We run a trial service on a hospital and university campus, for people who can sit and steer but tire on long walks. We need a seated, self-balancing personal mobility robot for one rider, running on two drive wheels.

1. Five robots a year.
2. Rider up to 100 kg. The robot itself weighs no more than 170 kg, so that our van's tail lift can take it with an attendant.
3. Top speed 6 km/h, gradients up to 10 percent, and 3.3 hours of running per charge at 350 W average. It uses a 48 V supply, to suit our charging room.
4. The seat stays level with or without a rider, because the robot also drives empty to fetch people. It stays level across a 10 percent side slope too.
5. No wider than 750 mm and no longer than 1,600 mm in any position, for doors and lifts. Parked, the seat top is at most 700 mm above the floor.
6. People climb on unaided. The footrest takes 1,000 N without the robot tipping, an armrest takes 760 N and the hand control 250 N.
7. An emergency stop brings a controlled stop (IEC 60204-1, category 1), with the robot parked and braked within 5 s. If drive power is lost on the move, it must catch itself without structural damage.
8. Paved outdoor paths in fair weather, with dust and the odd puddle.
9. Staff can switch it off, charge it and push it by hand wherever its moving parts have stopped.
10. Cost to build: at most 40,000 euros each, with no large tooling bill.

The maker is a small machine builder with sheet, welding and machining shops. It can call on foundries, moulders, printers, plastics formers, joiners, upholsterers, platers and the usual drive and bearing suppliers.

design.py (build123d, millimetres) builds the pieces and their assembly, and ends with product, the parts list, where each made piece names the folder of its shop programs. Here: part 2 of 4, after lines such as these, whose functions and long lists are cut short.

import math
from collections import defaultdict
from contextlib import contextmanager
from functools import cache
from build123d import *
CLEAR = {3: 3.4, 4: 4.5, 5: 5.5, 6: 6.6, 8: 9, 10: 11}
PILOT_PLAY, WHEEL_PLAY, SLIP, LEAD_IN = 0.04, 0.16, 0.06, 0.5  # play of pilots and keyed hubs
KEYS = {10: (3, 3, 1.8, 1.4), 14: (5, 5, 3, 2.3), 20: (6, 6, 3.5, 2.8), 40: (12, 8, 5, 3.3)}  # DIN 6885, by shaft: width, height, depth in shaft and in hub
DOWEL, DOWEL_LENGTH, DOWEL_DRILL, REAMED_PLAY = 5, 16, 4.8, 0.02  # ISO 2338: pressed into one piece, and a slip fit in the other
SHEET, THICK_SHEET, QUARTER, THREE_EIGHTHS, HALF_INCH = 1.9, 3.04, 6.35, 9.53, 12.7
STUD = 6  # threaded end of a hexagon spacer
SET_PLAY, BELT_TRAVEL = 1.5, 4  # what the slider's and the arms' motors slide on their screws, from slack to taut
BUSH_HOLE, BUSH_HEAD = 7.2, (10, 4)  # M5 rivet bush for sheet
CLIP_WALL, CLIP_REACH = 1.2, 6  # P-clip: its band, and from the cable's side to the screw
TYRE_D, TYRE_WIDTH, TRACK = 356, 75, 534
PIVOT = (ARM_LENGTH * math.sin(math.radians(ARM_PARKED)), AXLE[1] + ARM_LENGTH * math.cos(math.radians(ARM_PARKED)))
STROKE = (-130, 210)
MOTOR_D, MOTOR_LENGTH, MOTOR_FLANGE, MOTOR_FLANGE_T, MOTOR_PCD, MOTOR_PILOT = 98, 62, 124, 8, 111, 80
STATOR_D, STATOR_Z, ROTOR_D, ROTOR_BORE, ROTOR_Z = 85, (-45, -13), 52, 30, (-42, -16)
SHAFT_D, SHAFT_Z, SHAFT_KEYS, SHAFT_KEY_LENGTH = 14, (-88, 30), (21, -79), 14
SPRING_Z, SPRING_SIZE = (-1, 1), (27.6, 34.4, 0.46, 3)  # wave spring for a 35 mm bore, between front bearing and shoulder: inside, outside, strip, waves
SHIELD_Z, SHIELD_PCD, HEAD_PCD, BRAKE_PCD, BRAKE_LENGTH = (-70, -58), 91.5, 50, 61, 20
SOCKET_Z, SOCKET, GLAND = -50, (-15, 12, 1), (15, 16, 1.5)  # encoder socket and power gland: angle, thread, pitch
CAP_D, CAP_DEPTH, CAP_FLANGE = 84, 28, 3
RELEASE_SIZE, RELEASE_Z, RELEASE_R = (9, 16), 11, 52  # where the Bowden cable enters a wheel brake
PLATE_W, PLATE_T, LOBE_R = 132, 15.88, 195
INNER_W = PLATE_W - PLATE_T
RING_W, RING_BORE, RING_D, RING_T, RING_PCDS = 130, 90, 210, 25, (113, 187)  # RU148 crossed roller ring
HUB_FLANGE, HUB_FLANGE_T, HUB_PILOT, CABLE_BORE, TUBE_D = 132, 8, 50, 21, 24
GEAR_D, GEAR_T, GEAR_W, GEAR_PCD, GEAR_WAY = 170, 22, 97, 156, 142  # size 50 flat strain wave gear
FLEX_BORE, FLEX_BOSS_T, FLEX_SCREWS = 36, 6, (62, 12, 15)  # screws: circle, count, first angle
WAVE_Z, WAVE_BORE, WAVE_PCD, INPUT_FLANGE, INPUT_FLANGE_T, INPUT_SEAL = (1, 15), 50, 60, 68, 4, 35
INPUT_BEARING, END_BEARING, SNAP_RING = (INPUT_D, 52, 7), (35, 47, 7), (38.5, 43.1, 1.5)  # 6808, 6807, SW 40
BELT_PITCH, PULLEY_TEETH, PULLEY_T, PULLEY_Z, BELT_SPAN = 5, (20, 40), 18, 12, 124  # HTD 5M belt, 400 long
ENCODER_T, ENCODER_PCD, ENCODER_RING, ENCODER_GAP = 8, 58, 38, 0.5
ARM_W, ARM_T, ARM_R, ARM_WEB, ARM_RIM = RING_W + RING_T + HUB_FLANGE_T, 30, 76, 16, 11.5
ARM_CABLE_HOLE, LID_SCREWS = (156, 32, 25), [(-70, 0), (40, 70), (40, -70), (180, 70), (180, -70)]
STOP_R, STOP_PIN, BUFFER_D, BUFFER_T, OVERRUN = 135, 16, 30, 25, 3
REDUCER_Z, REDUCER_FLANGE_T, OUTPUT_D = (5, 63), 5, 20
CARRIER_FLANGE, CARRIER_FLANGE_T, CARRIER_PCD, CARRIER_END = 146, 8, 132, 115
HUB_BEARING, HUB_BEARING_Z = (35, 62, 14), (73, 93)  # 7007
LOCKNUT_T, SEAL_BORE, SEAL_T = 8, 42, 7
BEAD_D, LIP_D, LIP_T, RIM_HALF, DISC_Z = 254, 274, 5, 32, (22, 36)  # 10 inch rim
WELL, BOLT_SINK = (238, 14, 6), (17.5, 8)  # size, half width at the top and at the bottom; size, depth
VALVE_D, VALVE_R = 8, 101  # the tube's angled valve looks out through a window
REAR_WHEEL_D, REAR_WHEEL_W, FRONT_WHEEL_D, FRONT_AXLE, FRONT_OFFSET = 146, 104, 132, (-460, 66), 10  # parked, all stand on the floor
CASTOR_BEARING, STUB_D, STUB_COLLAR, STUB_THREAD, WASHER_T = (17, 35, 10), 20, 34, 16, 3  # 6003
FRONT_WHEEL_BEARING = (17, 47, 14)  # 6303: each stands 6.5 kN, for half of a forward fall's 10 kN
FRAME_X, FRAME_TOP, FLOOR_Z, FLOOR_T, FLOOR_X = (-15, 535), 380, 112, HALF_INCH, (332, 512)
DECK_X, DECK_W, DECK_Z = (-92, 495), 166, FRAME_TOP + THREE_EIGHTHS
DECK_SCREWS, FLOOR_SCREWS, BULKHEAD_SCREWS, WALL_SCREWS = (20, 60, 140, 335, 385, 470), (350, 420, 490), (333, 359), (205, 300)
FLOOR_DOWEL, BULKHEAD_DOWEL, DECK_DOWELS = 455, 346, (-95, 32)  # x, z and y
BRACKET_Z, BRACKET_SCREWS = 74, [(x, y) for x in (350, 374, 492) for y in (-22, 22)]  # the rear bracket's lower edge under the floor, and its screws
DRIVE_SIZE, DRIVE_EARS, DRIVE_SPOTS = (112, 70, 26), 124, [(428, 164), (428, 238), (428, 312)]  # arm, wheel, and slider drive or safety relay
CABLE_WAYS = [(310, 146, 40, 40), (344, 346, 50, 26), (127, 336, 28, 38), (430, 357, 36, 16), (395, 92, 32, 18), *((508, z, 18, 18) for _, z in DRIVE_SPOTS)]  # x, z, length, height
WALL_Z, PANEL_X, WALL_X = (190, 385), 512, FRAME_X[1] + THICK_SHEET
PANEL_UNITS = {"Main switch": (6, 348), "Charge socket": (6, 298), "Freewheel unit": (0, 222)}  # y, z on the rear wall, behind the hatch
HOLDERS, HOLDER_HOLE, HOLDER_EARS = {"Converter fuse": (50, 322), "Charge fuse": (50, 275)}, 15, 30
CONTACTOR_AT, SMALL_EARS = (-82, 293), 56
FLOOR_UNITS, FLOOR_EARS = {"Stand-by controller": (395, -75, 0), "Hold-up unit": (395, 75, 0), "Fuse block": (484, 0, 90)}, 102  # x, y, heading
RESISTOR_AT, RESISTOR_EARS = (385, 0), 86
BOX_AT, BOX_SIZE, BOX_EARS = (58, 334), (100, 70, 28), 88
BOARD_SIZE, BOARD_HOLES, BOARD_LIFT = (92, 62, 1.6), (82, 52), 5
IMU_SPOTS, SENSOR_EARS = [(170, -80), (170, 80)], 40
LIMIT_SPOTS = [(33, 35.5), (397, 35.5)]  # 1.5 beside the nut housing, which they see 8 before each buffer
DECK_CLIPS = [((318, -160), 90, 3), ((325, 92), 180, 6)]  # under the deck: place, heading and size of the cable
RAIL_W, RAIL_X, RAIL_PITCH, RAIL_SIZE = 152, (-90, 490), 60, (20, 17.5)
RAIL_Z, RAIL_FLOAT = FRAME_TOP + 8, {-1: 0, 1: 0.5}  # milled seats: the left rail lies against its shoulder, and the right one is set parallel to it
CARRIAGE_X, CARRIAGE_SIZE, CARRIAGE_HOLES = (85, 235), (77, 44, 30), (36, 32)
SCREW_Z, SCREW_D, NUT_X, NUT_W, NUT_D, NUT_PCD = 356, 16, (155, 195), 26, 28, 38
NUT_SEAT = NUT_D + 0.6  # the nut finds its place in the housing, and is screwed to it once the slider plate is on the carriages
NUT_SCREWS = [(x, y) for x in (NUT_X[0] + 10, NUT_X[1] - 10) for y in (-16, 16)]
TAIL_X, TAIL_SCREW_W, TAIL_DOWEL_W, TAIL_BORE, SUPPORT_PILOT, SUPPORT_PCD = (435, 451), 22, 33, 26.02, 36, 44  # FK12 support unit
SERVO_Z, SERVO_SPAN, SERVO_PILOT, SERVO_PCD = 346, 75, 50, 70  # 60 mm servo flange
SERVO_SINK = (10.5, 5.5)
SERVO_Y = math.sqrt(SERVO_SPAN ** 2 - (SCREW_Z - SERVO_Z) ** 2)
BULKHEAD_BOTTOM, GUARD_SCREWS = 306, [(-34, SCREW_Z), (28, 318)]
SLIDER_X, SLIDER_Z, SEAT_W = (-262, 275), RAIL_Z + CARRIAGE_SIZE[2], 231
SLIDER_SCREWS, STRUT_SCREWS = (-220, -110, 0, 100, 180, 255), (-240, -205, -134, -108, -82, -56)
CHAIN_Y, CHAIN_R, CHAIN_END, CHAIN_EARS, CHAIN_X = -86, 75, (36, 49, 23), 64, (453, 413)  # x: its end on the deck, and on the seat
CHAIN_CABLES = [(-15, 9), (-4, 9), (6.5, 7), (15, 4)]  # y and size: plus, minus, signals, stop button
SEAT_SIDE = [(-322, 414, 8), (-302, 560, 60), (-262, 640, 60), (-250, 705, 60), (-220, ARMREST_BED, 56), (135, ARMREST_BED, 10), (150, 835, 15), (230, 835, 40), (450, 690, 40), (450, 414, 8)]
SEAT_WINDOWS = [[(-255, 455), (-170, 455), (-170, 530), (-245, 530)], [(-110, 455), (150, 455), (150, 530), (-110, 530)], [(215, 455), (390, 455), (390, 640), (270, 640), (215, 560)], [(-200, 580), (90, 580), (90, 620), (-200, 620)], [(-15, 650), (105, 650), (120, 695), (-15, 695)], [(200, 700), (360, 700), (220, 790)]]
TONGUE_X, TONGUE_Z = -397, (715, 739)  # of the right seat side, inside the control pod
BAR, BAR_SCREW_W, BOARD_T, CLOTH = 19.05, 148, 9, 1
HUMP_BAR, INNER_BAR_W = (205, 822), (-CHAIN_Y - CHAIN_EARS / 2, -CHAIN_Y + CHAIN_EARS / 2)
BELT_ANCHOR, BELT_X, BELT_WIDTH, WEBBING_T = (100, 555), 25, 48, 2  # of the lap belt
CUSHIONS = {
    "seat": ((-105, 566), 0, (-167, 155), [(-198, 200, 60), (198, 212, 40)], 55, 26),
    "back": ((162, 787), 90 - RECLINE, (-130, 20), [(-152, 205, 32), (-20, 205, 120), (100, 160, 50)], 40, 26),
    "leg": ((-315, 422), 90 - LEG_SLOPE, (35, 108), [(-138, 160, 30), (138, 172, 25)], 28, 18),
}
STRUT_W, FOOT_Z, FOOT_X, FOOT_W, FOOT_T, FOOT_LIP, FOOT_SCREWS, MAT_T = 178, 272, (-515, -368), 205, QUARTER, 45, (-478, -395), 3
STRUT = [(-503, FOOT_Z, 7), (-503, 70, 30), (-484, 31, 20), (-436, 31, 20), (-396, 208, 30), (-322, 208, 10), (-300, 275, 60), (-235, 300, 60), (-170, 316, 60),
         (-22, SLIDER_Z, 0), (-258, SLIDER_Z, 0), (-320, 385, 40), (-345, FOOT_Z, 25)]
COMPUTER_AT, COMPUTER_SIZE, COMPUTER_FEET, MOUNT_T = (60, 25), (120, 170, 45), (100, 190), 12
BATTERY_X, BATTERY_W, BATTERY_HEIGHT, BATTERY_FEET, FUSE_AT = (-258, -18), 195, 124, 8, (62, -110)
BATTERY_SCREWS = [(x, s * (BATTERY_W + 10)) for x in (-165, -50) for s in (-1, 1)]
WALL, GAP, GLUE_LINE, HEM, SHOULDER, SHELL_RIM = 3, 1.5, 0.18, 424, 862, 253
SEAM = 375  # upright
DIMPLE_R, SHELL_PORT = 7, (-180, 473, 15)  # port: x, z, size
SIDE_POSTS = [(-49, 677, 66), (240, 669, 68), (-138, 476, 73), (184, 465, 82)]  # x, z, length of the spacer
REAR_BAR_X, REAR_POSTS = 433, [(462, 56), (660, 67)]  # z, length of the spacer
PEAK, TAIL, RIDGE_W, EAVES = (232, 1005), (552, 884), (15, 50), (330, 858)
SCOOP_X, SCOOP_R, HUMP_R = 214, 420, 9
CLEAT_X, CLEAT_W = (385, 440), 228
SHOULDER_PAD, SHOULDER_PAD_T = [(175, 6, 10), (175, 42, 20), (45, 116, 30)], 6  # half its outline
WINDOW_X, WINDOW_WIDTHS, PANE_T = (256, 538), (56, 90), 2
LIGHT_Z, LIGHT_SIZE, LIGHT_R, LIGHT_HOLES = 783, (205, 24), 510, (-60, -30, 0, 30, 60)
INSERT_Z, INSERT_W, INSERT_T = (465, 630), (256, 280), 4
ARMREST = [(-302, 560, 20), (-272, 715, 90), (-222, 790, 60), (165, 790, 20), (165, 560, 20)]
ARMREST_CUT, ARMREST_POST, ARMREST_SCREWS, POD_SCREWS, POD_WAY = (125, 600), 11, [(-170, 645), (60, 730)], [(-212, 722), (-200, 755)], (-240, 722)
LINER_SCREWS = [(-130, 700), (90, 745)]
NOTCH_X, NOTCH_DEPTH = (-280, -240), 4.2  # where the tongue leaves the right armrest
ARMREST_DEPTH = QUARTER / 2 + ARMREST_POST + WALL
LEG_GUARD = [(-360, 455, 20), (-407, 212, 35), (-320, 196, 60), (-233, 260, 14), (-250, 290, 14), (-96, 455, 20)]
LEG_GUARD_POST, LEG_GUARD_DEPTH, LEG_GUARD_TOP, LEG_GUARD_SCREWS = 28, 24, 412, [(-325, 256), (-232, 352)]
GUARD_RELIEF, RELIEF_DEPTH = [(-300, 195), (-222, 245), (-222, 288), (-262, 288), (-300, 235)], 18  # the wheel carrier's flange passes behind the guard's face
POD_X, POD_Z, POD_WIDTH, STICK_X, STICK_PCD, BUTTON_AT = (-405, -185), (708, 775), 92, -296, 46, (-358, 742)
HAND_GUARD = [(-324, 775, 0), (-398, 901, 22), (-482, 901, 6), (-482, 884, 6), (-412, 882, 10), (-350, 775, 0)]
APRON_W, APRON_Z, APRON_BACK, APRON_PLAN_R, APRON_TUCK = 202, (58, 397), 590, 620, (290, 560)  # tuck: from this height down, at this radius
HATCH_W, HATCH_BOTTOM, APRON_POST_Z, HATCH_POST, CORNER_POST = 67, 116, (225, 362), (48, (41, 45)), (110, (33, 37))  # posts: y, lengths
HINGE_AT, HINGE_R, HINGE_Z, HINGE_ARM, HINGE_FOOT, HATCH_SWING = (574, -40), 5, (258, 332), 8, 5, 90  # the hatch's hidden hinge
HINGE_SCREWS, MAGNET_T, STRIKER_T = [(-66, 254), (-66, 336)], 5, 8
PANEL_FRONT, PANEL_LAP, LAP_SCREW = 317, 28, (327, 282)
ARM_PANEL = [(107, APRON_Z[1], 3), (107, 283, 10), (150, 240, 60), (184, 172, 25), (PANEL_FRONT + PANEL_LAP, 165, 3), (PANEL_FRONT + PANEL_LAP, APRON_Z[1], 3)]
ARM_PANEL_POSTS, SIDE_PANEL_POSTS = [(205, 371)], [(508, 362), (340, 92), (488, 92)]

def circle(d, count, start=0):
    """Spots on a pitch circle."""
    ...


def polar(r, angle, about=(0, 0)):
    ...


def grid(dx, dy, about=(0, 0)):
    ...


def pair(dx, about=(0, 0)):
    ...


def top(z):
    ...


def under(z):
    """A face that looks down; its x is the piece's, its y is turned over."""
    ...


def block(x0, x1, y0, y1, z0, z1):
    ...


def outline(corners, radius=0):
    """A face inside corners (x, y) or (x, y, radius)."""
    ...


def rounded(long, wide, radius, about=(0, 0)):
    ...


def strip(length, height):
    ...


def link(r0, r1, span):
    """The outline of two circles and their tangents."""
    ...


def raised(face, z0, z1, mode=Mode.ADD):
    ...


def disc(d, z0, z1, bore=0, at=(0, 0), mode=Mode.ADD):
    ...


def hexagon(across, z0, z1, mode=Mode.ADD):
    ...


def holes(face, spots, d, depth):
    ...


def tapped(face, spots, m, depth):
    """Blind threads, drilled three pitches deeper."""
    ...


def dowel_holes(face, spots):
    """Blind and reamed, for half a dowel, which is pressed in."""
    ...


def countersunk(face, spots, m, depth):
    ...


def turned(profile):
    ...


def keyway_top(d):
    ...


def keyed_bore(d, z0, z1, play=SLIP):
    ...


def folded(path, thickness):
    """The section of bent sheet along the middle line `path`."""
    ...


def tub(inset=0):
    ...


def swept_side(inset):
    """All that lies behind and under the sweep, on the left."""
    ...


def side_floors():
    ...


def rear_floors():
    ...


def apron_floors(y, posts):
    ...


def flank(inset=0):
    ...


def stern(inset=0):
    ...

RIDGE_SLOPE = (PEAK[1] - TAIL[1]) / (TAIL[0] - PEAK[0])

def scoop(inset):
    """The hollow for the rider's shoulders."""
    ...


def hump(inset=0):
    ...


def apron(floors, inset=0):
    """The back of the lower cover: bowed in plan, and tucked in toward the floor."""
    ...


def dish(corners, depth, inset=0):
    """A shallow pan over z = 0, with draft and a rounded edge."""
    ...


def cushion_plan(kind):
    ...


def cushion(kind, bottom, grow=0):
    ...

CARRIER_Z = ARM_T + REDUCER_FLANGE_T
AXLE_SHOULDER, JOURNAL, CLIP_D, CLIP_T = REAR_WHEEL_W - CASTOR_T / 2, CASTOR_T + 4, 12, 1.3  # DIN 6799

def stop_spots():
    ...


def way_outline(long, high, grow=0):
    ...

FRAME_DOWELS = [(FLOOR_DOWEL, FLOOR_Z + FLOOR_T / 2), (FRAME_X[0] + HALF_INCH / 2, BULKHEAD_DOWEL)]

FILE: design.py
def side_plate(box_holes):
    """The left side plate's form: x and y are the robot's x and z, and z = 0 is its inner face."""
    with BuildPart() as part:
        lobe = [polar(LOBE_R, a, PIVOT) for a in (178, 224, 270)]
        rest = [lobe[2], (FRAME_X[1] - 38, lobe[2][1]), (FRAME_X[1], 175), (FRAME_X[1], FRAME_TOP), (FRAME_X[0], FRAME_TOP), (FRAME_X[0], 290), lobe[0]]
        raised(Face(Wire([Edge.make_three_point_arc(*lobe), *(Edge.make_line(a, b) for a, b in zip(rest, rest[1:]))])), 0, PLATE_T)
        raised(outline([polar(r, a, PIVOT) for r, a in ((122, 196), (178, 193), (181, 218), (178, 243), (122, 240), (124, 218))], 10), 0, PLATE_T, Mode.SUBTRACT)
        face, about = top(PLATE_T), lambda spots: [(x + PIVOT[0], y + PIVOT[1]) for x, y in spots]
        through = lambda spots, d: holes(face, spots, d, PLATE_T)
        through([PIVOT], GEAR_WAY)
        holes(face, [PIVOT], RING_D + PILOT_PLAY, PLATE_W - RING_W)
        disc(GEAR_D + PILOT_PLAY, 0, GEAR_W + GEAR_T - INNER_W, at=PIVOT, mode=Mode.SUBTRACT)
        for x, z, long, high in CABLE_WAYS:
            raised(Pos(x, z) * way_outline(long, high), 0, PLATE_T, Mode.SUBTRACT)
        through(about(circle(RING_PCDS[1], 12, 15)) + stop_spots(), 8)
        through(about(circle(GEAR_PCD, 12)), 6)
        through(ARM_PANEL_POSTS + SIDE_PANEL_POSTS, 5)
        through([p for at in DRIVE_SPOTS for p in pair(DRIVE_EARS, at)], 4)
        through(FRAME_DOWELS, DOWEL + REAMED_PLAY)
        through(box_holes, 3)
        through([(x, FLOOR_Z + FLOOR_T / 2) for x in FLOOR_SCREWS], CLEAR[6])
        through([(FRAME_X[0] + HALF_INCH / 2, z) for z in BULKHEAD_SCREWS], CLEAR[6])
        tapped(Plane((0, FRAME_TOP, PLATE_T / 2), x_dir=(1, 0, 0), z_dir=(0, 1, 0)), [(x, 0) for x in DECK_SCREWS], 6, 13)
        tapped(Plane.YZ.offset(FRAME_X[1]), [(z, PLATE_T / 2) for z in WALL_SCREWS], 5, 11)
    return part.part


BOX_SCREWS = [(BOX_AT[0] + s * BOX_EARS / 4, BOX_AT[1] + s * (BOX_SIZE[1] / 2 + 5)) for s in (-1, 1)]


def make_left_plate():
    return side_plate(grid(*BOARD_HOLES, BOX_AT) + BOX_SCREWS)


def make_right_plate():
    return mirror(side_plate(pair(BOX_EARS, BOX_AT)), Plane.XY)


def edge_face(w, z):
    """The edge of a flat plate at y = w, with x along it."""
    return Plane((0, w, z), x_dir=(1, 0, 0), z_dir=(0, w, 0))


def make_floor_plate():
    with BuildPart() as part:
        add(block(*FLOOR_X, -INNER_W, INNER_W, 0, FLOOR_T))
        holes(top(FLOOR_T), BRACKET_SCREWS, 8, FLOOR_T)
        ears = [polar(s * FLOOR_EARS / 2, heading, (x, y)) for x, y, heading in FLOOR_UNITS.values() for s in (-1, 1)]
        holes(top(FLOOR_T), ears + pair(RESISTOR_EARS, RESISTOR_AT), 4, FLOOR_T)
        for s in (-1, 1):
            dowel_holes(edge_face(s * INNER_W, FLOOR_T / 2), [(FLOOR_DOWEL, 0)])
            tapped(edge_face(s * INNER_W, FLOOR_T / 2), [(x, 0) for x in FLOOR_SCREWS], 6, 16)
    return part.part


def servo_spots():
    return [polar(SERVO_PCD / 2, 45 + 90 * k, (SERVO_Y, SERVO_Z)) for k in range(4)]


def make_bulkhead():
    """x and y are the robot's y and z; z = 0 is its front."""
    with BuildPart() as part:
        add(block(-INNER_W, INNER_W, BULKHEAD_BOTTOM, FRAME_TOP, 0, HALF_INCH))
        through = lambda spots, d: holes(top(HALF_INCH), spots, d, HALF_INCH)
        through([(0, SCREW_Z)], SUPPORT_PILOT)
        through([(SERVO_Y, SERVO_Z)], SERVO_PILOT + SET_PLAY)
        through([polar(SUPPORT_PCD / 2, 45 + 90 * k, (0, SCREW_Z)) for k in range(4)] + GUARD_SCREWS, 4)
        through(servo_spots(), 5 + SET_PLAY)
        holes(under(0), [(y, -z) for y, z in servo_spots()], *SERVO_SINK)
        dowel_holes(edge_face(FRAME_TOP, HALF_INCH / 2), [(y, 0) for y in DECK_DOWELS])
        for s in (-1, 1):
            end = Plane((s * INNER_W, 0, HALF_INCH / 2), x_dir=(0, 1, 0), z_dir=(s, 0, 0))
            tapped(end, [(z, 0) for z in BULKHEAD_SCREWS], 6, 11)
            dowel_holes(end, [(BULKHEAD_DOWEL, 0)])
    return part.part


def rail_spots():
    return [(x, 0) for x in range(RAIL_X[0] + 20, RAIL_X[1], RAIL_PITCH)]


BUFFER_X = (NUT_X[0] + STROKE[0] - BUFFER_D / 2, NUT_X[1] + STROKE[1] + BUFFER_D / 2)
TAIL_SCREWS = [(sum(TAIL_X) / 2, s * TAIL_SCREW_W) for s in (-1, 1)]
SCREW_DOWELS = [(FRAME_X[0] + HALF_INCH / 2, y) for y in DECK_DOWELS], [(sum(TAIL_X) / 2, s * TAIL_DOWEL_W) for s in (-1, 1)]  # they line both ends of the ball screw up with the rails
DECK_WINDOWS = [(BUFFER_X[0] + 12, BUFFER_X[1] - 12, -NUT_W - 2, NUT_W + 2, 3), (40, 135, -104, -50, 12), (210, 300, 55, 100, 12), (360, 470, 56, 100, 12)]
DECK = [(DECK_X[0], -DECK_W), (DECK_X[1], -DECK_W), (DECK_X[1], -112), (476, -112), (476, -60), (DECK_X[1], -60), (DECK_X[1], DECK_W), (DECK_X[0], DECK_W)]


def clip_frames():
    """Each P-clip under the deck: x runs along its cable, and z down."""
    return [(Pos(*spot, FRAME_TOP) * Rot(0, 0, heading) * Rot(180, 0, 0), d) for spot, heading, d in DECK_CLIPS]


def rail_shoulder(s):
    return s * (RAIL_W - RAIL_SIZE[0] / 2 - RAIL_FLOAT[s])


def make_deck():
    with BuildPart() as part:
        raised(outline(DECK, 8), 0, THREE_EIGHTHS)
        for s in (-1, 1):
            add(block(*DECK_X, rail_shoulder(s), s * DECK_W, RAIL_Z - FRAME_TOP, THREE_EIGHTHS), mode=Mode.SUBTRACT)
        for x0, x1, y0, y1, r in DECK_WINDOWS:
            raised(outline([(x0, y0), (x1, y0), (x1, y1), (x0, y1)], r), 0, THREE_EIGHTHS, Mode.SUBTRACT)
        through = lambda spots, d: holes(top(THREE_EIGHTHS), spots, d, THREE_EIGHTHS)
        through([(x, s * RAIL_W) for x, _ in rail_spots() for s in (-1, 1)], 5)
        through([(x, s * (PLATE_W - PLATE_T / 2)) for x in DECK_SCREWS for s in (-1, 1)], CLEAR[6])
        through([(x, 0) for x in BUFFER_X], 8)
        through(TAIL_SCREWS, CLEAR[5])
        through(SCREW_DOWELS[0] + SCREW_DOWELS[1], DOWEL + REAMED_PLAY)
        through([(CHAIN_X[0], -w) for w in INNER_BAR_W], 5)
        through([tuple((at * Pos(0, d / 2 + CLIP_REACH)).position)[:2] for at, d in clip_frames()], 4)
        through([p for at in IMU_SPOTS + LIMIT_SPOTS for p in pair(SENSOR_EARS, at)], 3)
    return part.part


def make_nut_housing():
    """z = 0 is its front, on the screw's axis."""
    with BuildPart() as part:
        length, height = NUT_X[1] - NUT_X[0], SLIDER_Z - SCREW_Z
        raised(outline([(-NUT_W, -20, 6), (NUT_W, -20, 6), (NUT_W, height, 0), (-NUT_W, height, 0)]), 0, length)
        holes(top(length), [(0, 0)], NUT_SEAT, length)
        tapped(top(length), nut_holes(), 5, 12)
        tapped(Plane((0, height, 0), x_dir=(0, 0, 1), z_dir=(0, 1, 0)), [(x - NUT_X[0], y) for x, y in NUT_SCREWS], 6, 15)
    return part.part


def nut_holes():
    """DIN 69051 form B."""
    return [polar(NUT_PCD / 2, side + a) for side in (0, 180) for a in (-45, 0, 45)]


def make_tail_block():
    with BuildPart() as part:
        length, height = TAIL_X[1] - TAIL_X[0], FRAME_TOP - SCREW_Z
        half = TAIL_DOWEL_W + 7
        raised(outline([(-half, -18, 8), (half, -18, 8), (half, height, 0), (-half, height, 0)]), 0, length)
        dowel_holes(edge_face(height, length / 2), pair(2 * TAIL_DOWEL_W))
        holes(top(length), [(0, 0)], TAIL_BORE, length)  # the 6000 bearing floats in it
        tapped(Plane((0, height, length / 2), x_dir=(1, 0, 0), z_dir=(0, 1, 0)), pair(2 * TAIL_SCREW_W), 5, 13)
    return part.part


def make_belt_guard():
    """In the bulkhead's coordinates."""
    with BuildPart() as part:
        along = Pos(0, SCREW_Z) * Rot(0, 0, math.degrees(math.atan2(SERVO_Z - SCREW_Z, SERVO_Y)))
        raised(along * link(23, 23, SERVO_SPAN), -24, 0)
        for x, y in GUARD_SCREWS:
            raised(outline([(x - 7, y - 7), (x + 15, y - 7), (x + 15, y + 15), (x - 7, y + 15)], 5), -3, 0)
        raised(along * link(21, 21, SERVO_SPAN), -22, 0, Mode.SUBTRACT)
        holes(top(0), GUARD_SCREWS, CLEAR[4], 3)
    return part.part


WALL_PATH = [(FRAME_X[1] + THICK_SHEET / 2, WALL_Z[0]), (FRAME_X[1] + THICK_SHEET / 2, WALL_Z[1] - THICK_SHEET / 2 + 2), (PANEL_X, WALL_Z[1] - THICK_SHEET / 2 + 2)]
PANEL_HOLE, PANEL_EARS = 30, 46
WALL_BUSHES = [(y, z) for y in (-CORNER_POST[0], HATCH_POST[0], CORNER_POST[0]) for z in APRON_POST_Z] + HINGE_SCREWS


def make_rear_wall():
    with BuildPart() as part:
        extrude(Plane.XZ * folded(WALL_PATH, THICK_SHEET), PLATE_W, both=True)
        through = lambda spots, d: holes(Plane.YZ.offset(WALL_X), spots, d, THICK_SHEET)
        through([(s * (PLATE_W - PLATE_T / 2), z) for s in (-1, 1) for z in WALL_SCREWS], CLEAR[5])
        through(WALL_BUSHES, BUSH_HOLE)
        through(PANEL_UNITS.values(), PANEL_HOLE)
        through(HOLDERS.values(), HOLDER_HOLE)
        through([p for at in PANEL_UNITS.values() for p in pair(PANEL_EARS, at)] + [polar(HOLDER_EARS / 2, a, at) for at in HOLDERS.values() for a in (90, 270)], 3)
        through([polar(SMALL_EARS / 2, a, CONTACTOR_AT) for a in (90, 270)], 4)
    return part.part


HINGE_ARMS = [(HINGE_Z[0] - HINGE_ARM, HINGE_Z[0]), (HINGE_Z[1], HINGE_Z[1] + HINGE_ARM)]
INSERT_SIZE = (6, 8)  # M5 heat-set insert


def make_hinge_post():
    with BuildPart() as part:
        x, y = HINGE_AT
        add(block(WALL_X, WALL_X + HINGE_FOOT, HINGE_SCREWS[0][0] - 8, y + HINGE_R, HINGE_SCREWS[0][1] - 8, HINGE_SCREWS[1][1] + 8))
        add(block(WALL_X, x - 18, y - HINGE_R + 2, y + HINGE_R, *HINGE_Z))
        for z0, z1 in HINGE_ARMS:
            add(block(WALL_X, x - 6, y - HINGE_R, y + HINGE_R, z0, z1))  # the open leaf stops on its side
            raised(Pos(x - 5, y) * strip(2 * HINGE_R + 9.4, 2 * HINGE_R - 0.6), z0, z1)
            disc(DOWEL + 0.2, z0, z1, at=HINGE_AT, mode=Mode.SUBTRACT)
        holes(Plane.YZ.offset(WALL_X + HINGE_FOOT), HINGE_SCREWS, CLEAR[5], HINGE_FOOT)
    return part.part


def make_hinge_leaf():
    with BuildPart() as part:
        (x, y), screw_y, (low, high) = HINGE_AT, -HATCH_POST[0], APRON_POST_Z
        z0, z1 = HINGE_Z[0] + 0.2, HINGE_Z[1] - 0.2
        add(block(x + HINGE_R, x + HINGE_R + 3, screw_y - 7, y + 10, HINGE_ARMS[0][0] - 7, high))
        disc(2 * HINGE_R + 1, z0, z1, at=HINGE_AT)
        add(block(x, x + HINGE_R + 1, y - HINGE_R, y + HINGE_R, z0, z1))
        disc(DOWEL + 0.3, z0, z1, at=HINGE_AT, mode=Mode.SUBTRACT)
        for z, post, ends in zip(APRON_POST_Z, HATCH_POST[1], ((low - 7, HINGE_ARMS[0][0] - 1), (HINGE_ARMS[1][1] + 1, high + 7))):
            add(block(WALL_X + post - 10, WALL_X + post, screw_y - 7, screw_y + 5, *ends))
            holes(Plane.YZ.offset(WALL_X + post), [(screw_y, z)], INSERT_SIZE[0], 10)
    return part.part


def make_safety_board():
    with BuildPart() as part:
        raised(rounded(*BOARD_SIZE[:2], 0), 0, BOARD_SIZE[2])
        holes(top(BOARD_SIZE[2]), grid(*BOARD_HOLES), 3.2, BOARD_SIZE[2])
    return part.part


def make_board_cover():
    with BuildPart() as part:
        long, wide, high = BOX_SIZE
        Box(long, wide, high, align=(Align.CENTER, Align.CENTER, Align.MIN))
        fillet(part.edges().filter_by(Axis.Z), 3)
        ears = [(x - BOX_AT[0], z - BOX_AT[1]) for x, z in BOX_SCREWS]
        for x, y in ears:
            raised(rounded(12, 12, 2, (x, y)), 0, 3)
        add(block(2 - long / 2, long / 2 - 2, 2 - wide / 2, wide / 2 - 2, 0, high - 2), mode=Mode.SUBTRACT)
        add(block(long / 2 - 3, long / 2, -22, 22, 0, high - 5), mode=Mode.SUBTRACT)  # cable way
        holes(top(3), ears, CLEAR[3], 3)
    return part.part


# ======== Made pieces: seat ========

def cushion_frame(kind):
    """z = 0 is the back of the cushion's board; x runs rearward along the seat and upward along the others."""
    (x, z), heading, *_ = CUSHIONS[kind]
    along, out = polar(1, heading), polar(1, heading + 90)
    return Plane((x, 0, z), x_dir=(along[0], 0, along[1]), z_dir=(out[0], 0, out[1])).location


def bar_frames():
    """Each cross bar, with y along it and z toward what it carries."""
    behind = [cushion_frame(kind) * Pos(x, 0, -BAR / 2) for kind in CUSHIONS for x in CUSHIONS[kind][2]]
    return behind + [Pos(REAR_BAR_X, 0, z) * Rot(0, 90, 0) for z, _ in REAR_POSTS]


def inner_bar_frames():
    """The bars that carry the energy chain and the hump."""
    return [Pos(CHAIN_X[1], 0, DECK_Z + 2 * CHAIN_R - BAR / 2), Pos(HUMP_BAR[0], 0, HUMP_BAR[1]) * Rot(0, 90, 0)]


def make_slider_plate():
    with BuildPart() as part:
        (front, back), nut = SLIDER_X, NUT_X[1] + 5
        fork = [(back, -122, 6), (142, -122, 12), (142, -56, 12), (nut, -56, 12), (nut, 122, 12), (back, 122, 6)]  # for the chain, and for the key of the nut's screws
        raised(outline([(front, -SEAT_W), (back, -SEAT_W), *fork, (back, SEAT_W), (front, SEAT_W)]), 0, HALF_INCH)
        windows = [(-235, -30, -120, 120), (0, 115, -50, 100)]
        for x0, x1, y0, y1 in windows:
            raised(outline([(x0, y0), (x1, y0), (x1, y1), (x0, y1)], 12), 0, HALF_INCH, Mode.SUBTRACT)
        through = lambda spots, d: holes(top(HALF_INCH), spots, d, HALF_INCH)
        through([p for x in CARRIAGE_X for s in (-1, 1) for p in grid(*CARRIAGE_HOLES, (x, s * RAIL_W))], CLEAR[5])
        through(NUT_SCREWS, CLEAR[6])
        through([(x, s * (STRUT_W + HALF_INCH / 2)) for x in STRUT_SCREWS for s in (-1, 1)], CLEAR[6])
        through(grid(*COMPUTER_FEET, COMPUTER_AT) + pair(SMALL_EARS, FUSE_AT), 4)
        through(BATTERY_SCREWS, 6)
        for s in (-1, 1):
            tapped(edge_face(s * SEAT_W, HALF_INCH / 2), [(x, 0) for x in SLIDER_SCREWS], 6, 16)
    return part.part


def seat_side(corners, pod_screws=()):
    with BuildPart() as part:
        raised(outline(corners), 0, QUARTER)
        for window in SEAT_WINDOWS:
            raised(outline(window, 12), 0, QUARTER, Mode.SUBTRACT)
        bars = [(at.position.X, at.position.Z) for at in bar_frames() + inner_bar_frames()]
        holes(top(QUARTER), bars + [(x, SLIDER_Z + HALF_INCH / 2) for x in SLIDER_SCREWS], CLEAR[6], QUARTER)
        holes(top(QUARTER), [p[:2] for p in SIDE_POSTS] + ARMREST_SCREWS + LINER_SCREWS + list(pod_screws), 5, QUARTER)
        holes(top(QUARTER), [BELT_ANCHOR], CLEAR[8], QUARTER)
    return part.part


def make_left_seat_side():
    return seat_side(SEAT_SIDE)


def make_right_seat_side():
    """Its tongue carries the control pod."""
    low, high = TONGUE_Z
    tongue = [(-248, low, 10), (TONGUE_X, low, 3), (TONGUE_X, high, 3), (-238, high, 8)]
    return seat_side(SEAT_SIDE[:3] + tongue + SEAT_SIDE[4:], POD_SCREWS)


def square_bar(screw_ws):
    with BuildPart() as part:
        Box(BAR, 2 * SEAT_W, BAR)
        holes(top(BAR / 2), [(0, s * w) for w in screw_ws for s in (-1, 1)], 5, BAR)
        for s in (-1, 1):
            tapped(edge_face(s * SEAT_W, 0), [(0, 0)], 6, 16)
    return part.part


def make_cross_bar():
    return square_bar([BAR_SCREW_W])


def make_inner_bar():
    return square_bar(INNER_BAR_W)


def make_footrest_strut():
    with BuildPart() as part:
        raised(outline(STRUT), 0, HALF_INCH)
        holes(top(HALF_INCH), [FRONT_AXLE], STUB_D, HALF_INCH)
        holes(top(HALF_INCH), LEG_GUARD_SCREWS, 5, HALF_INCH)
        edge = lambda z: Plane((0, z, HALF_INCH / 2), x_dir=(1, 0, 0), z_dir=(0, 1, 0))
        tapped(edge(SLIDER_Z), [(x, 0) for x in STRUT_SCREWS], 6, 15)
        tapped(edge(FOOT_Z), [(x, 0) for x in FOOT_SCREWS], 5, 14)
    return part.part


FOOT_PATH = [(FOOT_X[0] + FOOT_T / 2, FOOT_Z + FOOT_T - FOOT_LIP), (FOOT_X[0] + FOOT_T / 2, FOOT_Z + FOOT_T / 2), (FOOT_X[1], FOOT_Z + FOOT_T / 2)]
FOOT_SPOTS = [(x, s * (STRUT_W + HALF_INCH / 2)) for x in FOOT_SCREWS for s in (-1, 1)]


def make_footrest():
    with BuildPart() as part:
        extrude(Plane.XZ * folded(FOOT_PATH, FOOT_T), FOOT_W - 10, both=True)
        countersunk(top(FOOT_Z + FOOT_T), FOOT_SPOTS, 5, FOOT_T)
    return part.part


def make_foot_mat():
    with BuildPart() as part:
        x0, x1, y = FOOT_X[0] + 13, FOOT_X[1] - 2, FOOT_W - 12
        raised(outline([(x0, -y), (x1, -y), (x1, y), (x0, y)], 8), 0, MAT_T)
    return part.part


def board_screws(kind):
    return [(x, s * BAR_SCREW_W) for x in CUSHIONS[kind][2] for s in (-1, 1)]


def cushion_board(kind):
    with BuildPart() as part:
        raised(cushion_plan(kind), -BOARD_T, 0)
        countersunk(top(0), board_screws(kind), 5, BOARD_T)
        holes(top(0), [(CUSHIONS[kind][2][1] - 50, 0)], 20, BOARD_T)  # lets the foam breathe, and the seat mat's lead out
    return part.part


def cushion_pad(kind):
    with BuildPart() as part:
        add(cushion(kind, 0))
    return part.part


def cushion_cover(kind):
    with BuildPart() as part:
        add(cushion(kind, -BOARD_T, CLOTH))
        add(cushion(kind, -BOARD_T - 1), mode=Mode.SUBTRACT)
    return part.part


def make_seat_board():
    return cushion_board("seat")


def make_seat_pad():
    return cushion_pad("seat")


def make_seat_cover():
    return cushion_cover("seat")


def make_back_board():
    return cushion_board("back")


def make_back_pad():
    return cushion_pad("back")


def make_back_cover():
    return cushion_cover("back")


def make_leg_board():
    return cushion_board("leg")


def make_leg_pad():
    return cushion_pad("leg")


def make_leg_cover():
    return cushion_cover("leg")


# ======== Made pieces: shells and covers ========

def shell(body, trim, screws=()):
    """The skin of body inside the block trim, with a hole for a panel screw on each of the planes."""
    with BuildPart() as part:
        add(body(0) & trim)
        add(body(WALL), mode=Mode.SUBTRACT)
        for floor in screws:
            holes(floor.offset(1), [(0, 0)], CLEAR[5], WALL + 2)
    return part.part


def make_left_shell():
    with BuildPart() as part:
        add(shell(flank, block(-500, SEAM - GAP, -400, -SHELL_RIM, HEM, SHOULDER - GAP), side_floors()))
        holes(Plane.XZ.offset(340), [SHELL_PORT[:2]], SHELL_PORT[2], 40)
    return part.part


def make_right_shell():
    return mirror(make_left_shell(), Plane.XZ)


def make_rear_shell():
    with BuildPart() as part:
        add(shell(stern, block(SEAM + GAP, 700, -400, 400, HEM, SHOULDER), rear_floors()))
        holes(Plane.YZ.offset(TAIL[0]), [(y, LIGHT_Z) for y in LIGHT_HOLES], 10, 20)
    return part.part


def make_hump():
    return shell(hump, block(0, 700, -400, 400, SHOULDER + GLUE_LINE, 1100))


def make_hump_brace():
    """Bonded behind the shoulder pad, it takes the rider's lean into the seat frame"""
    with BuildPart() as part:
        x, z = HUMP_BAR[0] + BAR / 2, HUMP_BAR[1] - 10
        side = [(x, z), (x + 10, z), (x + 10, SHOULDER - 14), (x + 32, SHOULDER + 92), (x - 10, SHOULDER + 92), (x - 10, SHOULDER), (x, SHOULDER - 14)]
        extrude(Plane.XZ * outline(side), INNER_BAR_W[0] + 12, both=True)
        add(scoop(WALL + GLUE_LINE), mode=Mode.SUBTRACT)
        holes(Plane.YZ.offset(x + 10), pair(2 * INNER_BAR_W[0], (0, HUMP_BAR[1])), CLEAR[5], 10)
    return part.part


def make_left_cleat():
    """Laps the seam of rear shell and hump from inside, and places the one on the other"""
    with BuildPart() as part:
        add(hump(WALL + GLUE_LINE) & block(*CLEAT_X, -400, -CLEAT_W, SHOULDER - 10, SHOULDER + 40))
        add(tub(WALL + GLUE_LINE) & block(*CLEAT_X, -400, -CLEAT_W, SHOULDER - 28, SHOULDER - 4))
    return part.part


def make_right_cleat():
    return mirror(make_left_cleat(), Plane.XZ)


def armrest_body(inset=0):
    return dish(ARMREST, ARMREST_DEPTH, inset)


def tongue_notch():
    return rounded(NOTCH_X[1] - NOTCH_X[0], TONGUE_Z[1] - TONGUE_Z[0] + 4, 5, (sum(NOTCH_X) / 2, sum(TONGUE_Z) / 2))


def armrest_half(screws=(), ways=(), notched=False):
    """The half that faces -y: x and y are the robot's x and z."""
    face = top(ARMREST_DEPTH)
    with BuildPart() as part:
        add(shell(armrest_body, block(-400, ARMREST_CUT[0], ARMREST_CUT[1], 900, GLUE_LINE / 2, 50), [face.shift_origin((*p, ARMREST_DEPTH)) for p in screws]))
        if ways:
            holes(face, ways, 13, WALL)
        if notched:
            raised(tongue_notch(), 0, NOTCH_DEPTH, Mode.SUBTRACT)
    return part.part


def make_left_armrest():
    return armrest_half(ARMREST_SCREWS, [SIDE_POSTS[0][:2]])

def make_left_armrest_liner():
    return mirror(armrest_half(LINER_SCREWS), Plane.XY)


def make_right_armrest():
    return mirror(armrest_half(ARMREST_SCREWS + POD_SCREWS, [SIDE_POSTS[0][:2], POD_WAY], True), Plane.XY)


def make_right_armrest_liner():
    return armrest_half(LINER_SCREWS, notched=True)


def leg_guard_body(inset=0):
    return dish(LEG_GUARD, LEG_GUARD_DEPTH, inset)


def make_left_leg_guard():
    with BuildPart() as part:
        add(shell(leg_guard_body, block(-500, 0, 100, LEG_GUARD_TOP, 0, 50), [Plane((*p, LEG_GUARD_DEPTH)) for p in LEG_GUARD_SCREWS]))
        raised(outline(GUARD_RELIEF, 8), 0, RELIEF_DEPTH, Mode.SUBTRACT)
    return part.part


def make_right_leg_guard():
    return mirror(make_left_leg_guard(), Plane.XY)


CORNER_FLOORS = apron_floors(-CORNER_POST[0], CORNER_POST[1])
HATCH_FLOORS = apron_floors(-HATCH_POST[0], HATCH_POST[1]) + apron_floors(*HATCH_POST)


def make_left_corner():
    return shell(lambda inset: apron(CORNER_FLOORS, inset), block(480, 700, GLUE_LINE - APRON_W, -HATCH_W - 1, *APRON_Z), CORNER_FLOORS)


def make_right_corner():
    return mirror(make_left_corner(), Plane.XZ)


def make_hatch():
    return shell(lambda inset: apron(HATCH_FLOORS, inset), block(480, 700, 1 - HATCH_W, HATCH_W - 1, HATCH_BOTTOM, APRON_Z[1]), HATCH_FLOORS)


def make_side_panel():
    knee, r = APRON_TUCK
    edge = lambda z: (APRON_BACK - APRON_PLAN_R + math.sqrt((APRON_PLAN_R - r + math.sqrt(r ** 2 - max(knee - z, 0) ** 2)) ** 2 - APRON_W ** 2), z)
    low, high = APRON_Z
    rest = [edge(knee), edge(high), (PANEL_FRONT, high), (PANEL_FRONT, low + 10), edge(low)]
    with BuildPart() as part:
        raised(Face(Wire([Edge.make_three_point_arc(edge(low), edge((low + knee) / 2), edge(knee)), *(Edge.make_line(a, b) for a, b in zip(rest, rest[1:]))])), 0, WALL)
        holes(top(WALL), SIDE_PANEL_POSTS + [LAP_SCREW], CLEAR[5], WALL)
    return part.part


def make_arm_panel():
    with BuildPart() as part:
        raised(outline(ARM_PANEL), 0, WALL)
        holes(top(WALL), ARM_PANEL_POSTS + [LAP_SCREW], CLEAR[5], WALL)
    return part.part


def make_top_window():
    with BuildPart() as part:
        length = (WINDOW_X[1] - WINDOW_X[0]) * math.hypot(1, RIDGE_SLOPE)
        a, b = (w / 2 for w in WINDOW_WIDTHS)
        raised(outline([(0, -a), (length, -b), (length, b), (0, a)], 5), 0, PANE_T)
    return part.part


def bowed(plan, r0, r1, r):
    """Sheet with the outline plan between the radii r0 and r1, bent about y; z = 0 touches the radius r."""
    with BuildPart() as part:
        arch = Face.extrude(Edge.make_three_point_arc(*[(x, -200, z - r) for x, z in (polar(r0, a) for a in (130, 90, 50))]), (0, 400, 0))
        patch = (arch & Solid.extrude(Pos(0, 0, -100) * plan, (0, 0, 200))).face()
        thicken(patch, r1 - r0, normal_override=(0, 0, 1))
    return part.part


def make_light_lens():
    return bowed(strip(*LIGHT_SIZE), LIGHT_R, LIGHT_R + PANE_T, LIGHT_R)


def make_shoulder_pad():
    return bowed(outline(SHOULDER_PAD + [(-y, z, r) for y, z, r in SHOULDER_PAD[::-1]]), SCOOP_R - SHOULDER_PAD_T, SCOOP_R, SCOOP_R)


def make_left_insert():
    with BuildPart() as part:
        add(swept_side(-INSERT_T))
        with BuildSketch(Plane.YZ.offset(-400)):
            with Locations((-sum(INSERT_W) / 2, sum(INSERT_Z) / 2)):
                SlotOverall(INSERT_Z[1] - INSERT_Z[0], INSERT_W[1] - INSERT_W[0], rotation=90)
        extrude(amount=200, mode=Mode.INTERSECT)
        add(swept_side(-0.1), mode=Mode.SUBTRACT)
    return part.part


def make_right_insert():
    return mirror(make_left_insert(), Plane.XZ)


POD_W, POD_FRONT, POD_ROOF = SEAT_W + QUARTER / 2, 22, 20
TENON = (-346, -328, 60)  # of the hand guard, glued through the pod's roof: from x, to x, width


def make_control_pod():
    """y = 0 is the middle of the right armrest."""
    with BuildPart() as part:
        half, (z0, z1) = POD_WIDTH / 2, POD_Z
        add(block(*POD_X, -half, half, z0, z1))
        fillet(part.edges().filter_by(Axis.Z), 22)
        fillet(part.edges().group_by(Axis.Z)[0] + part.edges().group_by(Axis.Z)[-1], 7)
        x0, x1 = POD_X[0] + POD_FRONT, STICK_X + 20
        raised(outline([(x0, 5 - half), (x1, 5 - half), (x1, half - 5), (x0, half - 5)], 4), z0 + 5, z1 - POD_ROOF, Mode.SUBTRACT)
        add(block(TONGUE_X - 2, POD_X[1], -QUARTER / 2 - 0.5, QUARTER / 2 + 0.5, TONGUE_Z[0] - 0.3, TONGUE_Z[1] + 0.3), mode=Mode.SUBTRACT)
        fork = Face(outline(ARMREST).outer_wire().offset_2d(0.5))
        extrude(Plane.XZ.offset(-ARMREST_DEPTH) * fork, 2 * ARMREST_DEPTH + 1, dir=(0, -1, 0), mode=Mode.SUBTRACT)
        add(block(STICK_X, POD_WAY[0] + 7, ARMREST_DEPTH, half - 8, POD_WAY[1] - 7, POD_WAY[1] + 7), mode=Mode.SUBTRACT)  # cable way
        outside = Plane((0, half, 0), x_dir=(1, 0, 0), z_dir=(0, 1, 0))
        holes(outside, [(x, -z) for x, z in POD_SCREWS], CLEAR[5], half)
        holes(outside, [(x, -z) for x, z in POD_SCREWS], 11, half - ARMREST_DEPTH - 6)
        holes(outside, [(BUTTON_AT[0], -BUTTON_AT[1])], 16.3, 8)
        holes(top(z1), [(STICK_X, 0)], 35, POD_ROOF)
        holes(top(z1), [(STICK_X, s * STICK_PCD / 2) for s in (-1, 1)], 2.3, POD_ROOF)
        add(block(*TENON[:2], -TENON[2] / 2, TENON[2] / 2, z1 - POD_ROOF, z1), mode=Mode.SUBTRACT)
    return part.part


def make_hand_guard():
    with BuildPart() as part:
        extrude(Plane.XZ * outline(HAND_GUARD), POD_WIDTH / 2, both=True)
        fillet([e for face in part.faces().filter_by(Plane.XZ) for e in face.edges() if e.center().Z > POD_Z[1] + 1], 5)
        add(block(TENON[0] + 0.2, TENON[1] - 0.2, 0.2 - TENON[2] / 2, TENON[2] / 2 - 0.2, POD_Z[1] - POD_ROOF, POD_Z[1]))
    return part.part


STICK_D, STICK_LENGTH, KNOB_Z = 8, 85, 55


def make_knob():
    with BuildPart() as part:
        turned([(0, 0, 0), (10, 0, 2), (11, 22, 20), (25, 48, 8), (22, 66, 10), (0, 70, 0)])
        disc(STICK_D + 0.2, 0, STICK_LENGTH - KNOB_Z, mode=Mode.SUBTRACT)
    return part.part


# ======== Bought pieces ========

CAP_HEADS = {3: (5.5, 2.5), 4: (7, 3), 5: (8.5, 4), 6: (10, 5), 8: (13, 6), 10: (16, 8)}  # head, key
BUTTON_HEADS = {4: (7.6, 2.2, 2.5), 5: (9.5, 2.75, 3), 6: (10.5, 3.3, 4), 8: (14, 4.4, 5)}  # head, height, key
LOCK_NUTS = {5: (8, 4.7, 6.2), 8: (13, 6.8, 9.2), 16: (24, 14.8, 19.6)}  # across flats, height of the hexagon, whole height
BEARINGS = {"6000": (10, 26, 8), "6002": (15, 32, 9), "6003": CASTOR_BEARING, "6303": FRONT_WHEEL_BEARING, "6807": END_BEARING, "6808": INPUT_BEARING, "7007": HUB_BEARING}


def make_cap_screw(m, length):
    with BuildPart() as part:
        head, key = CAP_HEADS[m]
        disc(m, -length, 0)
        disc(head, 0, m)
        hexagon(key, 0.45 * m, m, Mode.SUBTRACT)
    return part.part


def make_button_screw(m, length):
    with BuildPart() as part:
        head, high, key = BUTTON_HEADS[m]
        turned([(0, -length), (m / 2, -length), (m / 2, 0), (head / 2, 0), (head / 2, 0.15 * high), (0.42 * head, 0.55 * high), (0.22 * head, high), (0, high)])
        hexagon(key, 0.4 * high, high, Mode.SUBTRACT)
    return part.part


def make_sunk_screw(m, length):
    with BuildPart() as part:
        turned([(0, -length), (m / 2, -length), (m / 2, -0.62 * m), (1.12 * m, 0), (0, 0)])
        hexagon(0.6 * m, -0.4 * m, 0, Mode.SUBTRACT)
    return part.part


def make_tapping_screw(length):
    with BuildPart() as part:
        turned([(0, -length), (0.3, -length), (1.45, 2.3 - length), (1.45, 0), (2.75, 0), (2.75, 1.3), (1.8, 2.4), (0, 2.4)])
    return part.part


def make_lock_nut(m):
    with BuildPart() as part:
        across_flats, high, whole = LOCK_NUTS[m]
        hexagon(across_flats, 0, high)
        disc(0.9 * across_flats, high, whole)
        disc(m, 0, whole, mode=Mode.SUBTRACT)
    return part.part


def make_rivet_bush():
    with BuildPart() as part:
        disc(BUSH_HOLE + 0.05, -THICK_SHEET, 0, 5)
        disc(BUSH_HEAD[0], 0, BUSH_HEAD[1], 5)
    return part.part


def spacer_depth(length):
    return min(length - 1, 10)


def make_spacer(m, length):
    with BuildPart() as part:
        hexagon(m + 3 if m > 3 else 5, 0, length)
        disc(m, -STUD, 0)
        disc(m, length - spacer_depth(length), length, mode=Mode.SUBTRACT)
    return part.part


def make_ring(d, bore, z0, z1):
    with BuildPart() as part:
        disc(d, z0, z1, bore)
    return part.part


def make_inner_ring(size):
    bore, outside, width = BEARINGS[size]
    return make_ring(bore + 0.32 * (outside - bore), bore, 0, width)


def make_outer_ring(size):
    bore, outside, width = BEARINGS[size]
    return make_ring(outside, bore + 0.32 * (outside - bore) + 0.6, 0, width)


def make_key(d, length):
    with BuildPart() as part:
        raised(strip(length, KEYS[d][0]), 0, KEYS[d][1])
    return part.part


def make_clip():
    with BuildPart() as part:
        disc(23, 0, CLIP_T, CLIP_D)
        raised(outline([(0, -5.1), (12, -5.1), (12, 5.1), (0, 5.1)]), 0, CLIP_T, Mode.SUBTRACT)
    return part.part


def make_snap_ring():
    with BuildPart() as part:
        bore, outside, thick = SNAP_RING
        disc(outside, 0, thick, bore)
        add(block(-outside, 0, -1.5, 1.5, 0, thick), mode=Mode.SUBTRACT)
    return part.part


def make_wave_spring():
    with BuildPart() as part:
        inside, outside, thick, waves = SPRING_SIZE
        low, high = SPRING_Z[0] - 0.2, SPRING_Z[1] + 0.2 - thick  # it presses on the bearing's outer ring, and on the shoulder
        wave = lambda a: low + (high - low) * math.sin(math.radians(waves * a / 2)) ** 2
        rims = [Edge.make_spline([(*polar(d / 2, a), wave(a)) for a in range(5, 360, 5)]) for d in (inside, outside)]
        extrude(Face.make_surface_from_curves(*rims), thick, dir=(0, 0, 1))
    return part.part


def make_stator():
    with BuildPart() as part:
        disc(STATOR_D - 0.06, *STATOR_Z, ROTOR_D + 1)
    return part.part


def make_read_head():
    with BuildPart() as part:
        disc(64, 0, 6, 26)
        holes(top(6), circle(HEAD_PCD, 2, 90), CLEAR[3], 6)
    return part.part


def make_socket():
    with BuildPart() as part:
        disc(SOCKET[1], -6, 15)
        hexagon(15, 0, 3)
        disc(8, 7, 15, mode=Mode.SUBTRACT)
    return part.part


def make_gland():
    with BuildPart() as part:
        disc(GLAND[1], -6, 19)
        hexagon(18, 0, 3)
        hexagon(18, 7, 15)
        disc(9.4, -6, 19, mode=Mode.SUBTRACT)
    return part.part


def brake_hub(bore):
    return 2 * keyway_top(bore) + 7


def make_brake(d, length, pcd, bore, release=False):
    """Coil, springs and armature; the friction disc lies in the gap behind the flange."""
    with BuildPart() as part:
        disc(d, 0, length, bore + 8)
        disc(brake_hub(bore) + 1, 3, length, mode=Mode.SUBTRACT)
        disc(pcd - 8, 3, 7, mode=Mode.SUBTRACT)
        holes(top(length), circle(pcd, 3), CLEAR[4], length)
        if release:
            wide, high = RELEASE_SIZE
            add(block(d / 2 - 0.8, CAP_D / 2 + 1, -wide / 2, wide / 2, 0, high))
            add(Solid.make_cylinder(4, RELEASE_R - d / 2, Plane((d / 2, 0, RELEASE_Z), z_dir=(1, 0, 0))))
    return part.part


def make_brake_disc(start, end, pcd, bore):
    with BuildPart() as part:
        disc(bore + 3.5, start, 3.2)
        disc(brake_hub(bore), 3.2, end)
        disc(pcd - 9, 3.2, 6.8)
        keyed_bore(bore, 0, end)
    return part.part


def make_reducer_case():
    with BuildPart() as part:
        z0, z1 = REDUCER_Z
        disc(MOTOR_PILOT - PILOT_PLAY, z0, z1, OUTPUT_D + 0.2)
        disc(CARRIER_FLANGE, ARM_T, CARRIER_Z, 30)
        disc(24.2, z0, 41, mode=Mode.SUBTRACT)
        disc(60.2, 34.9, z1 - 4.9, mode=Mode.SUBTRACT)
        holes(top(CARRIER_Z), circle(CARRIER_PCD, 6, 30), CLEAR[6], REDUCER_FLANGE_T)
    return part.part


def make_reducer_input():
    with BuildPart() as part:
        disc(24, REDUCER_Z[0], 35)
        disc(30, 35, 40)
        keyed_bore(SHAFT_D, REDUCER_Z[0], SHAFT_Z[1] + 1)
    return part.part


def make_reducer_output():
    with BuildPart() as part:
        disc(60, 40.2, REDUCER_Z[1] - 5)
        disc(OUTPUT_D - 0.02, REDUCER_Z[1] - 5, 99)
        add(block(0, OUTPUT_D / 2 + 2.5, -2.99, 2.99, 68, 96))
    return part.part


def make_locknut():
    with BuildPart() as part:
        disc(52, 0, LOCKNUT_T - 1, HUB_BEARING[0])
        disc(43, LOCKNUT_T - 1, LOCKNUT_T, HUB_BEARING[0])
        for k in range(4):
            add(Rot(0, 0, 90 * k) * block(24, 27, -2.5, 2.5, 0, LOCKNUT_T), mode=Mode.SUBTRACT)
    return part.part


def make_lip_seal(bore, outside):
    with BuildPart() as part:
        disc(outside, 0, SEAL_T, bore + 0.4 * (outside - bore))
        disc((bore + outside) / 2, 3, 5, bore)
    return part.part


def make_hub_plug():
    with BuildPart() as part:
        disc(27, 0, 9)
        for z in (1, 4, 7):
            disc(32, z, z + 2)  # sealing ribs
    return part.part


def make_v_ring():
    with BuildPart() as part:
        r = HUB_FLANGE / 2
        turned([(r - 1.4, 3), (r + 1, 3), (r + 7, -1), (r + 10, -1), (r + 4, 3.5), (r + 6, 4), (r + 6, HUB_FLANGE_T), (r - 1.4, HUB_FLANGE_T)])
    return part.part


RING_SPLIT, RING_SINK = 138, 8.6


def make_roller_inner():
    with BuildPart() as part:
        disc(RING_SPLIT, 0, RING_T, RING_BORE)
        disc(RING_SPLIT + 10, 8, RING_T - 8, RING_BORE)
        holes(top(RING_T), circle(RING_PCDS[0], 12), 8, RING_T)
    return part.part


def make_roller_outer():
    with BuildPart() as part:
        disc(RING_D, 0, RING_T, RING_SPLIT + 0.2)
        disc(RING_SPLIT + 10.2, 7.9, RING_T - 7.9, mode=Mode.SUBTRACT)
        holes(top(RING_T), circle(RING_PCDS[1], 12, 15), CLEAR[8], RING_T)
        holes(top(RING_T), circle(RING_PCDS[1], 12, 15), 14, RING_SINK)
    return part.part


FLEX_D = 127


def make_circular_spline():
    with BuildPart() as part:
        disc(GEAR_D, 0, GEAR_T, FLEX_D + 0.2)
        holes(top(GEAR_T), circle(GEAR_PCD, 12), CLEAR[6], GEAR_T)
    return part.part


def make_flexspline():
    with BuildPart() as part:
        end = RING_W - GEAR_W
        disc(FLEX_D, 0, end - 2)
        disc(FLEX_D - 2, 0, end - 3, mode=Mode.SUBTRACT)
        disc(80, end - FLEX_BOSS_T, end)
        holes(top(end), [(0, 0)], FLEX_BORE, FLEX_BOSS_T)
        holes(top(end), circle(*FLEX_SCREWS), CLEAR[8], FLEX_BOSS_T)
    return part.part


def make_wave_generator():
    with BuildPart() as part:
        disc(FLEX_D - 2.2, *WAVE_Z, WAVE_BORE)
        holes(top(WAVE_Z[1]), circle(WAVE_PCD, 4, 45), 4, WAVE_Z[1])
    return part.part


def pulley_radius(teeth):
    return teeth * BELT_PITCH / 2 / math.pi - 0.57


def set_screw_face(r):
    return Plane((0, r, PULLEY_T / 2), z_dir=(0, 1, 0))


def make_pulley(teeth, bore, flanged=False):
    """Only the motors' pulleys have flanges, so a slack belt slides on to the other from the side."""
    with BuildPart() as part:
        r = pulley_radius(teeth)
        disc(2 * r, 0, PULLEY_T)
        holes(top(PULLEY_T), circle(2 * r - 1, teeth), 3.05, PULLEY_T)
        if flanged:
            disc(2 * r + 5, 0, 1.2)
            disc(2 * r + 5, PULLEY_T - 1.2, PULLEY_T)
        keyed_bore(bore, 0, PULLEY_T)
        holes(set_screw_face(r), [(0, 0)], 4, r)
    return part.part


def make_belt(first, second, span):
    with BuildPart() as part:
        r0, r1 = pulley_radius(first), pulley_radius(second)
        raised(link(r0 + 1.7, r1 + 1.7, span), 1.5, PULLEY_T - 1.5)
        raised(link(r0, r1, span), 0, PULLEY_T, Mode.SUBTRACT)
    return part.part


def make_encoder_body():
    with BuildPart() as part:
        disc(ENCODER_PCD + 8, 0, ENCODER_T)
        disc(END_BEARING[1] - REAMED_PLAY, -2, 0)  # its spigot shares the bearing's bore
        disc(ENCODER_RING + 2 * ENCODER_GAP, -2, ENCODER_T, mode=Mode.SUBTRACT)
        holes(top(ENCODER_T), circle(ENCODER_PCD, 2, 90), CLEAR[3], ENCODER_T)
    return part.part


def make_grommet(long, high):
    with BuildPart() as part:
        raised(way_outline(long, high), 0, PLATE_T)
        for z in (-1, PLATE_T):
            raised(way_outline(long, high, 1.2), z, z + 1)
        raised(way_outline(long, high, -1.5), -1, PLATE_T + 1, Mode.SUBTRACT)
    return part.part


def make_arm_grommet():
    with BuildPart() as part:
        d, bore = ARM_CABLE_HOLE[2], ARM_CABLE_HOLE[2] - 3
        disc(d, 0, ARM_WEB, bore)
        for z in (-1, ARM_WEB):
            disc(d + 2.4, z, z + 1, bore)
    return part.part


def make_cable_clip(d):
    with BuildPart() as part:
        r = d / 2 + 0.2 + CLIP_WALL
        add(Solid.make_cylinder(r, 10, Plane((-5, 0, r), z_dir=(1, 0, 0))))
        add(block(-5, 5, 0, d / 2 + CLIP_REACH + 5, 0, 1.5))
        add(Solid.make_cylinder(r - CLIP_WALL, 10, Plane((-5, 0, r), z_dir=(1, 0, 0))), mode=Mode.SUBTRACT)
        holes(top(1.5), [(0, d / 2 + CLIP_REACH)], CLEAR[4], 1.5)
    return part.part


def make_chain_end():
    """End bracket of the energy chain, with its strain relief."""
    with BuildPart() as part:
        long, wide, high = CHAIN_END
        raised(rounded(long, wide, 1), 0, high)
        raised(rounded(14, CHAIN_EARS + 11, 2), 0, 3)
        holes(top(3), circle(CHAIN_EARS, 2, 90), CLEAR[5], 3)
        for y, d in CHAIN_CABLES:
            holes(Plane.YZ.offset(long / 2), [(y, high / 2)], d + 0.2, long)
    return part.part


def make_buffer():
    with BuildPart() as part:
        disc(BUFFER_D, 0, BUFFER_T, 8.4)
        holes(top(BUFFER_T), [(0, 0)], 14, 9)
    return part.part


def make_tyre():
    with BuildPart() as part:
        bead, lip, tread, half = BEAD_D / 2, LIP_D / 2 + 0.5, TYRE_D / 2, TYRE_WIDTH / 2
        outer = [(bead, RIM_HALF - LIP_T, 0), (lip, RIM_HALF - LIP_T, 0), (lip + 3, half - 3, 3), (tread - 24, half, 25), (tread - 6, half - 8, 16), (tread, 10, 50)]
        inner = [(bead, 17, 0), (lip + 2, 20, 0), (tread - 26, half - 6, 10), (tread - 10, half - 16, 10)]
        other = lambda side: [(r, -z, c) for r, z, c in side[::-1]]
        turned(outer + other(outer) + other(inner)[::-1] + inner[::-1])
        for z in (-20, -8, 8, 20):
            disc(TYRE_D + 2, z - 1.5, z + 1.5, TYRE_D - 5 - abs(z) / 4, mode=Mode.SUBTRACT)
        well = [(bead, 18), (bead, WELL[1]), (WELL[0] / 2, WELL[2])]
        well += [(r, -z) for r, z in well[::-1]]
        turned(well + [(r + 1.5, z) for r, z in well[::-1]])
        knee, foot = Vector(0, VALVE_R, 0), WELL[0] / 2 + 1 - VALVE_R
        add(Solid.make_cylinder(VALVE_D / 2, foot + 4, Plane(knee - Vector(0, 4, 0), z_dir=(0, 1, 0))))
        add(Solid.make_cylinder(VALVE_D / 2 - 0.5, DISC_Z[0] + 4, Plane(knee)))
    return part.part
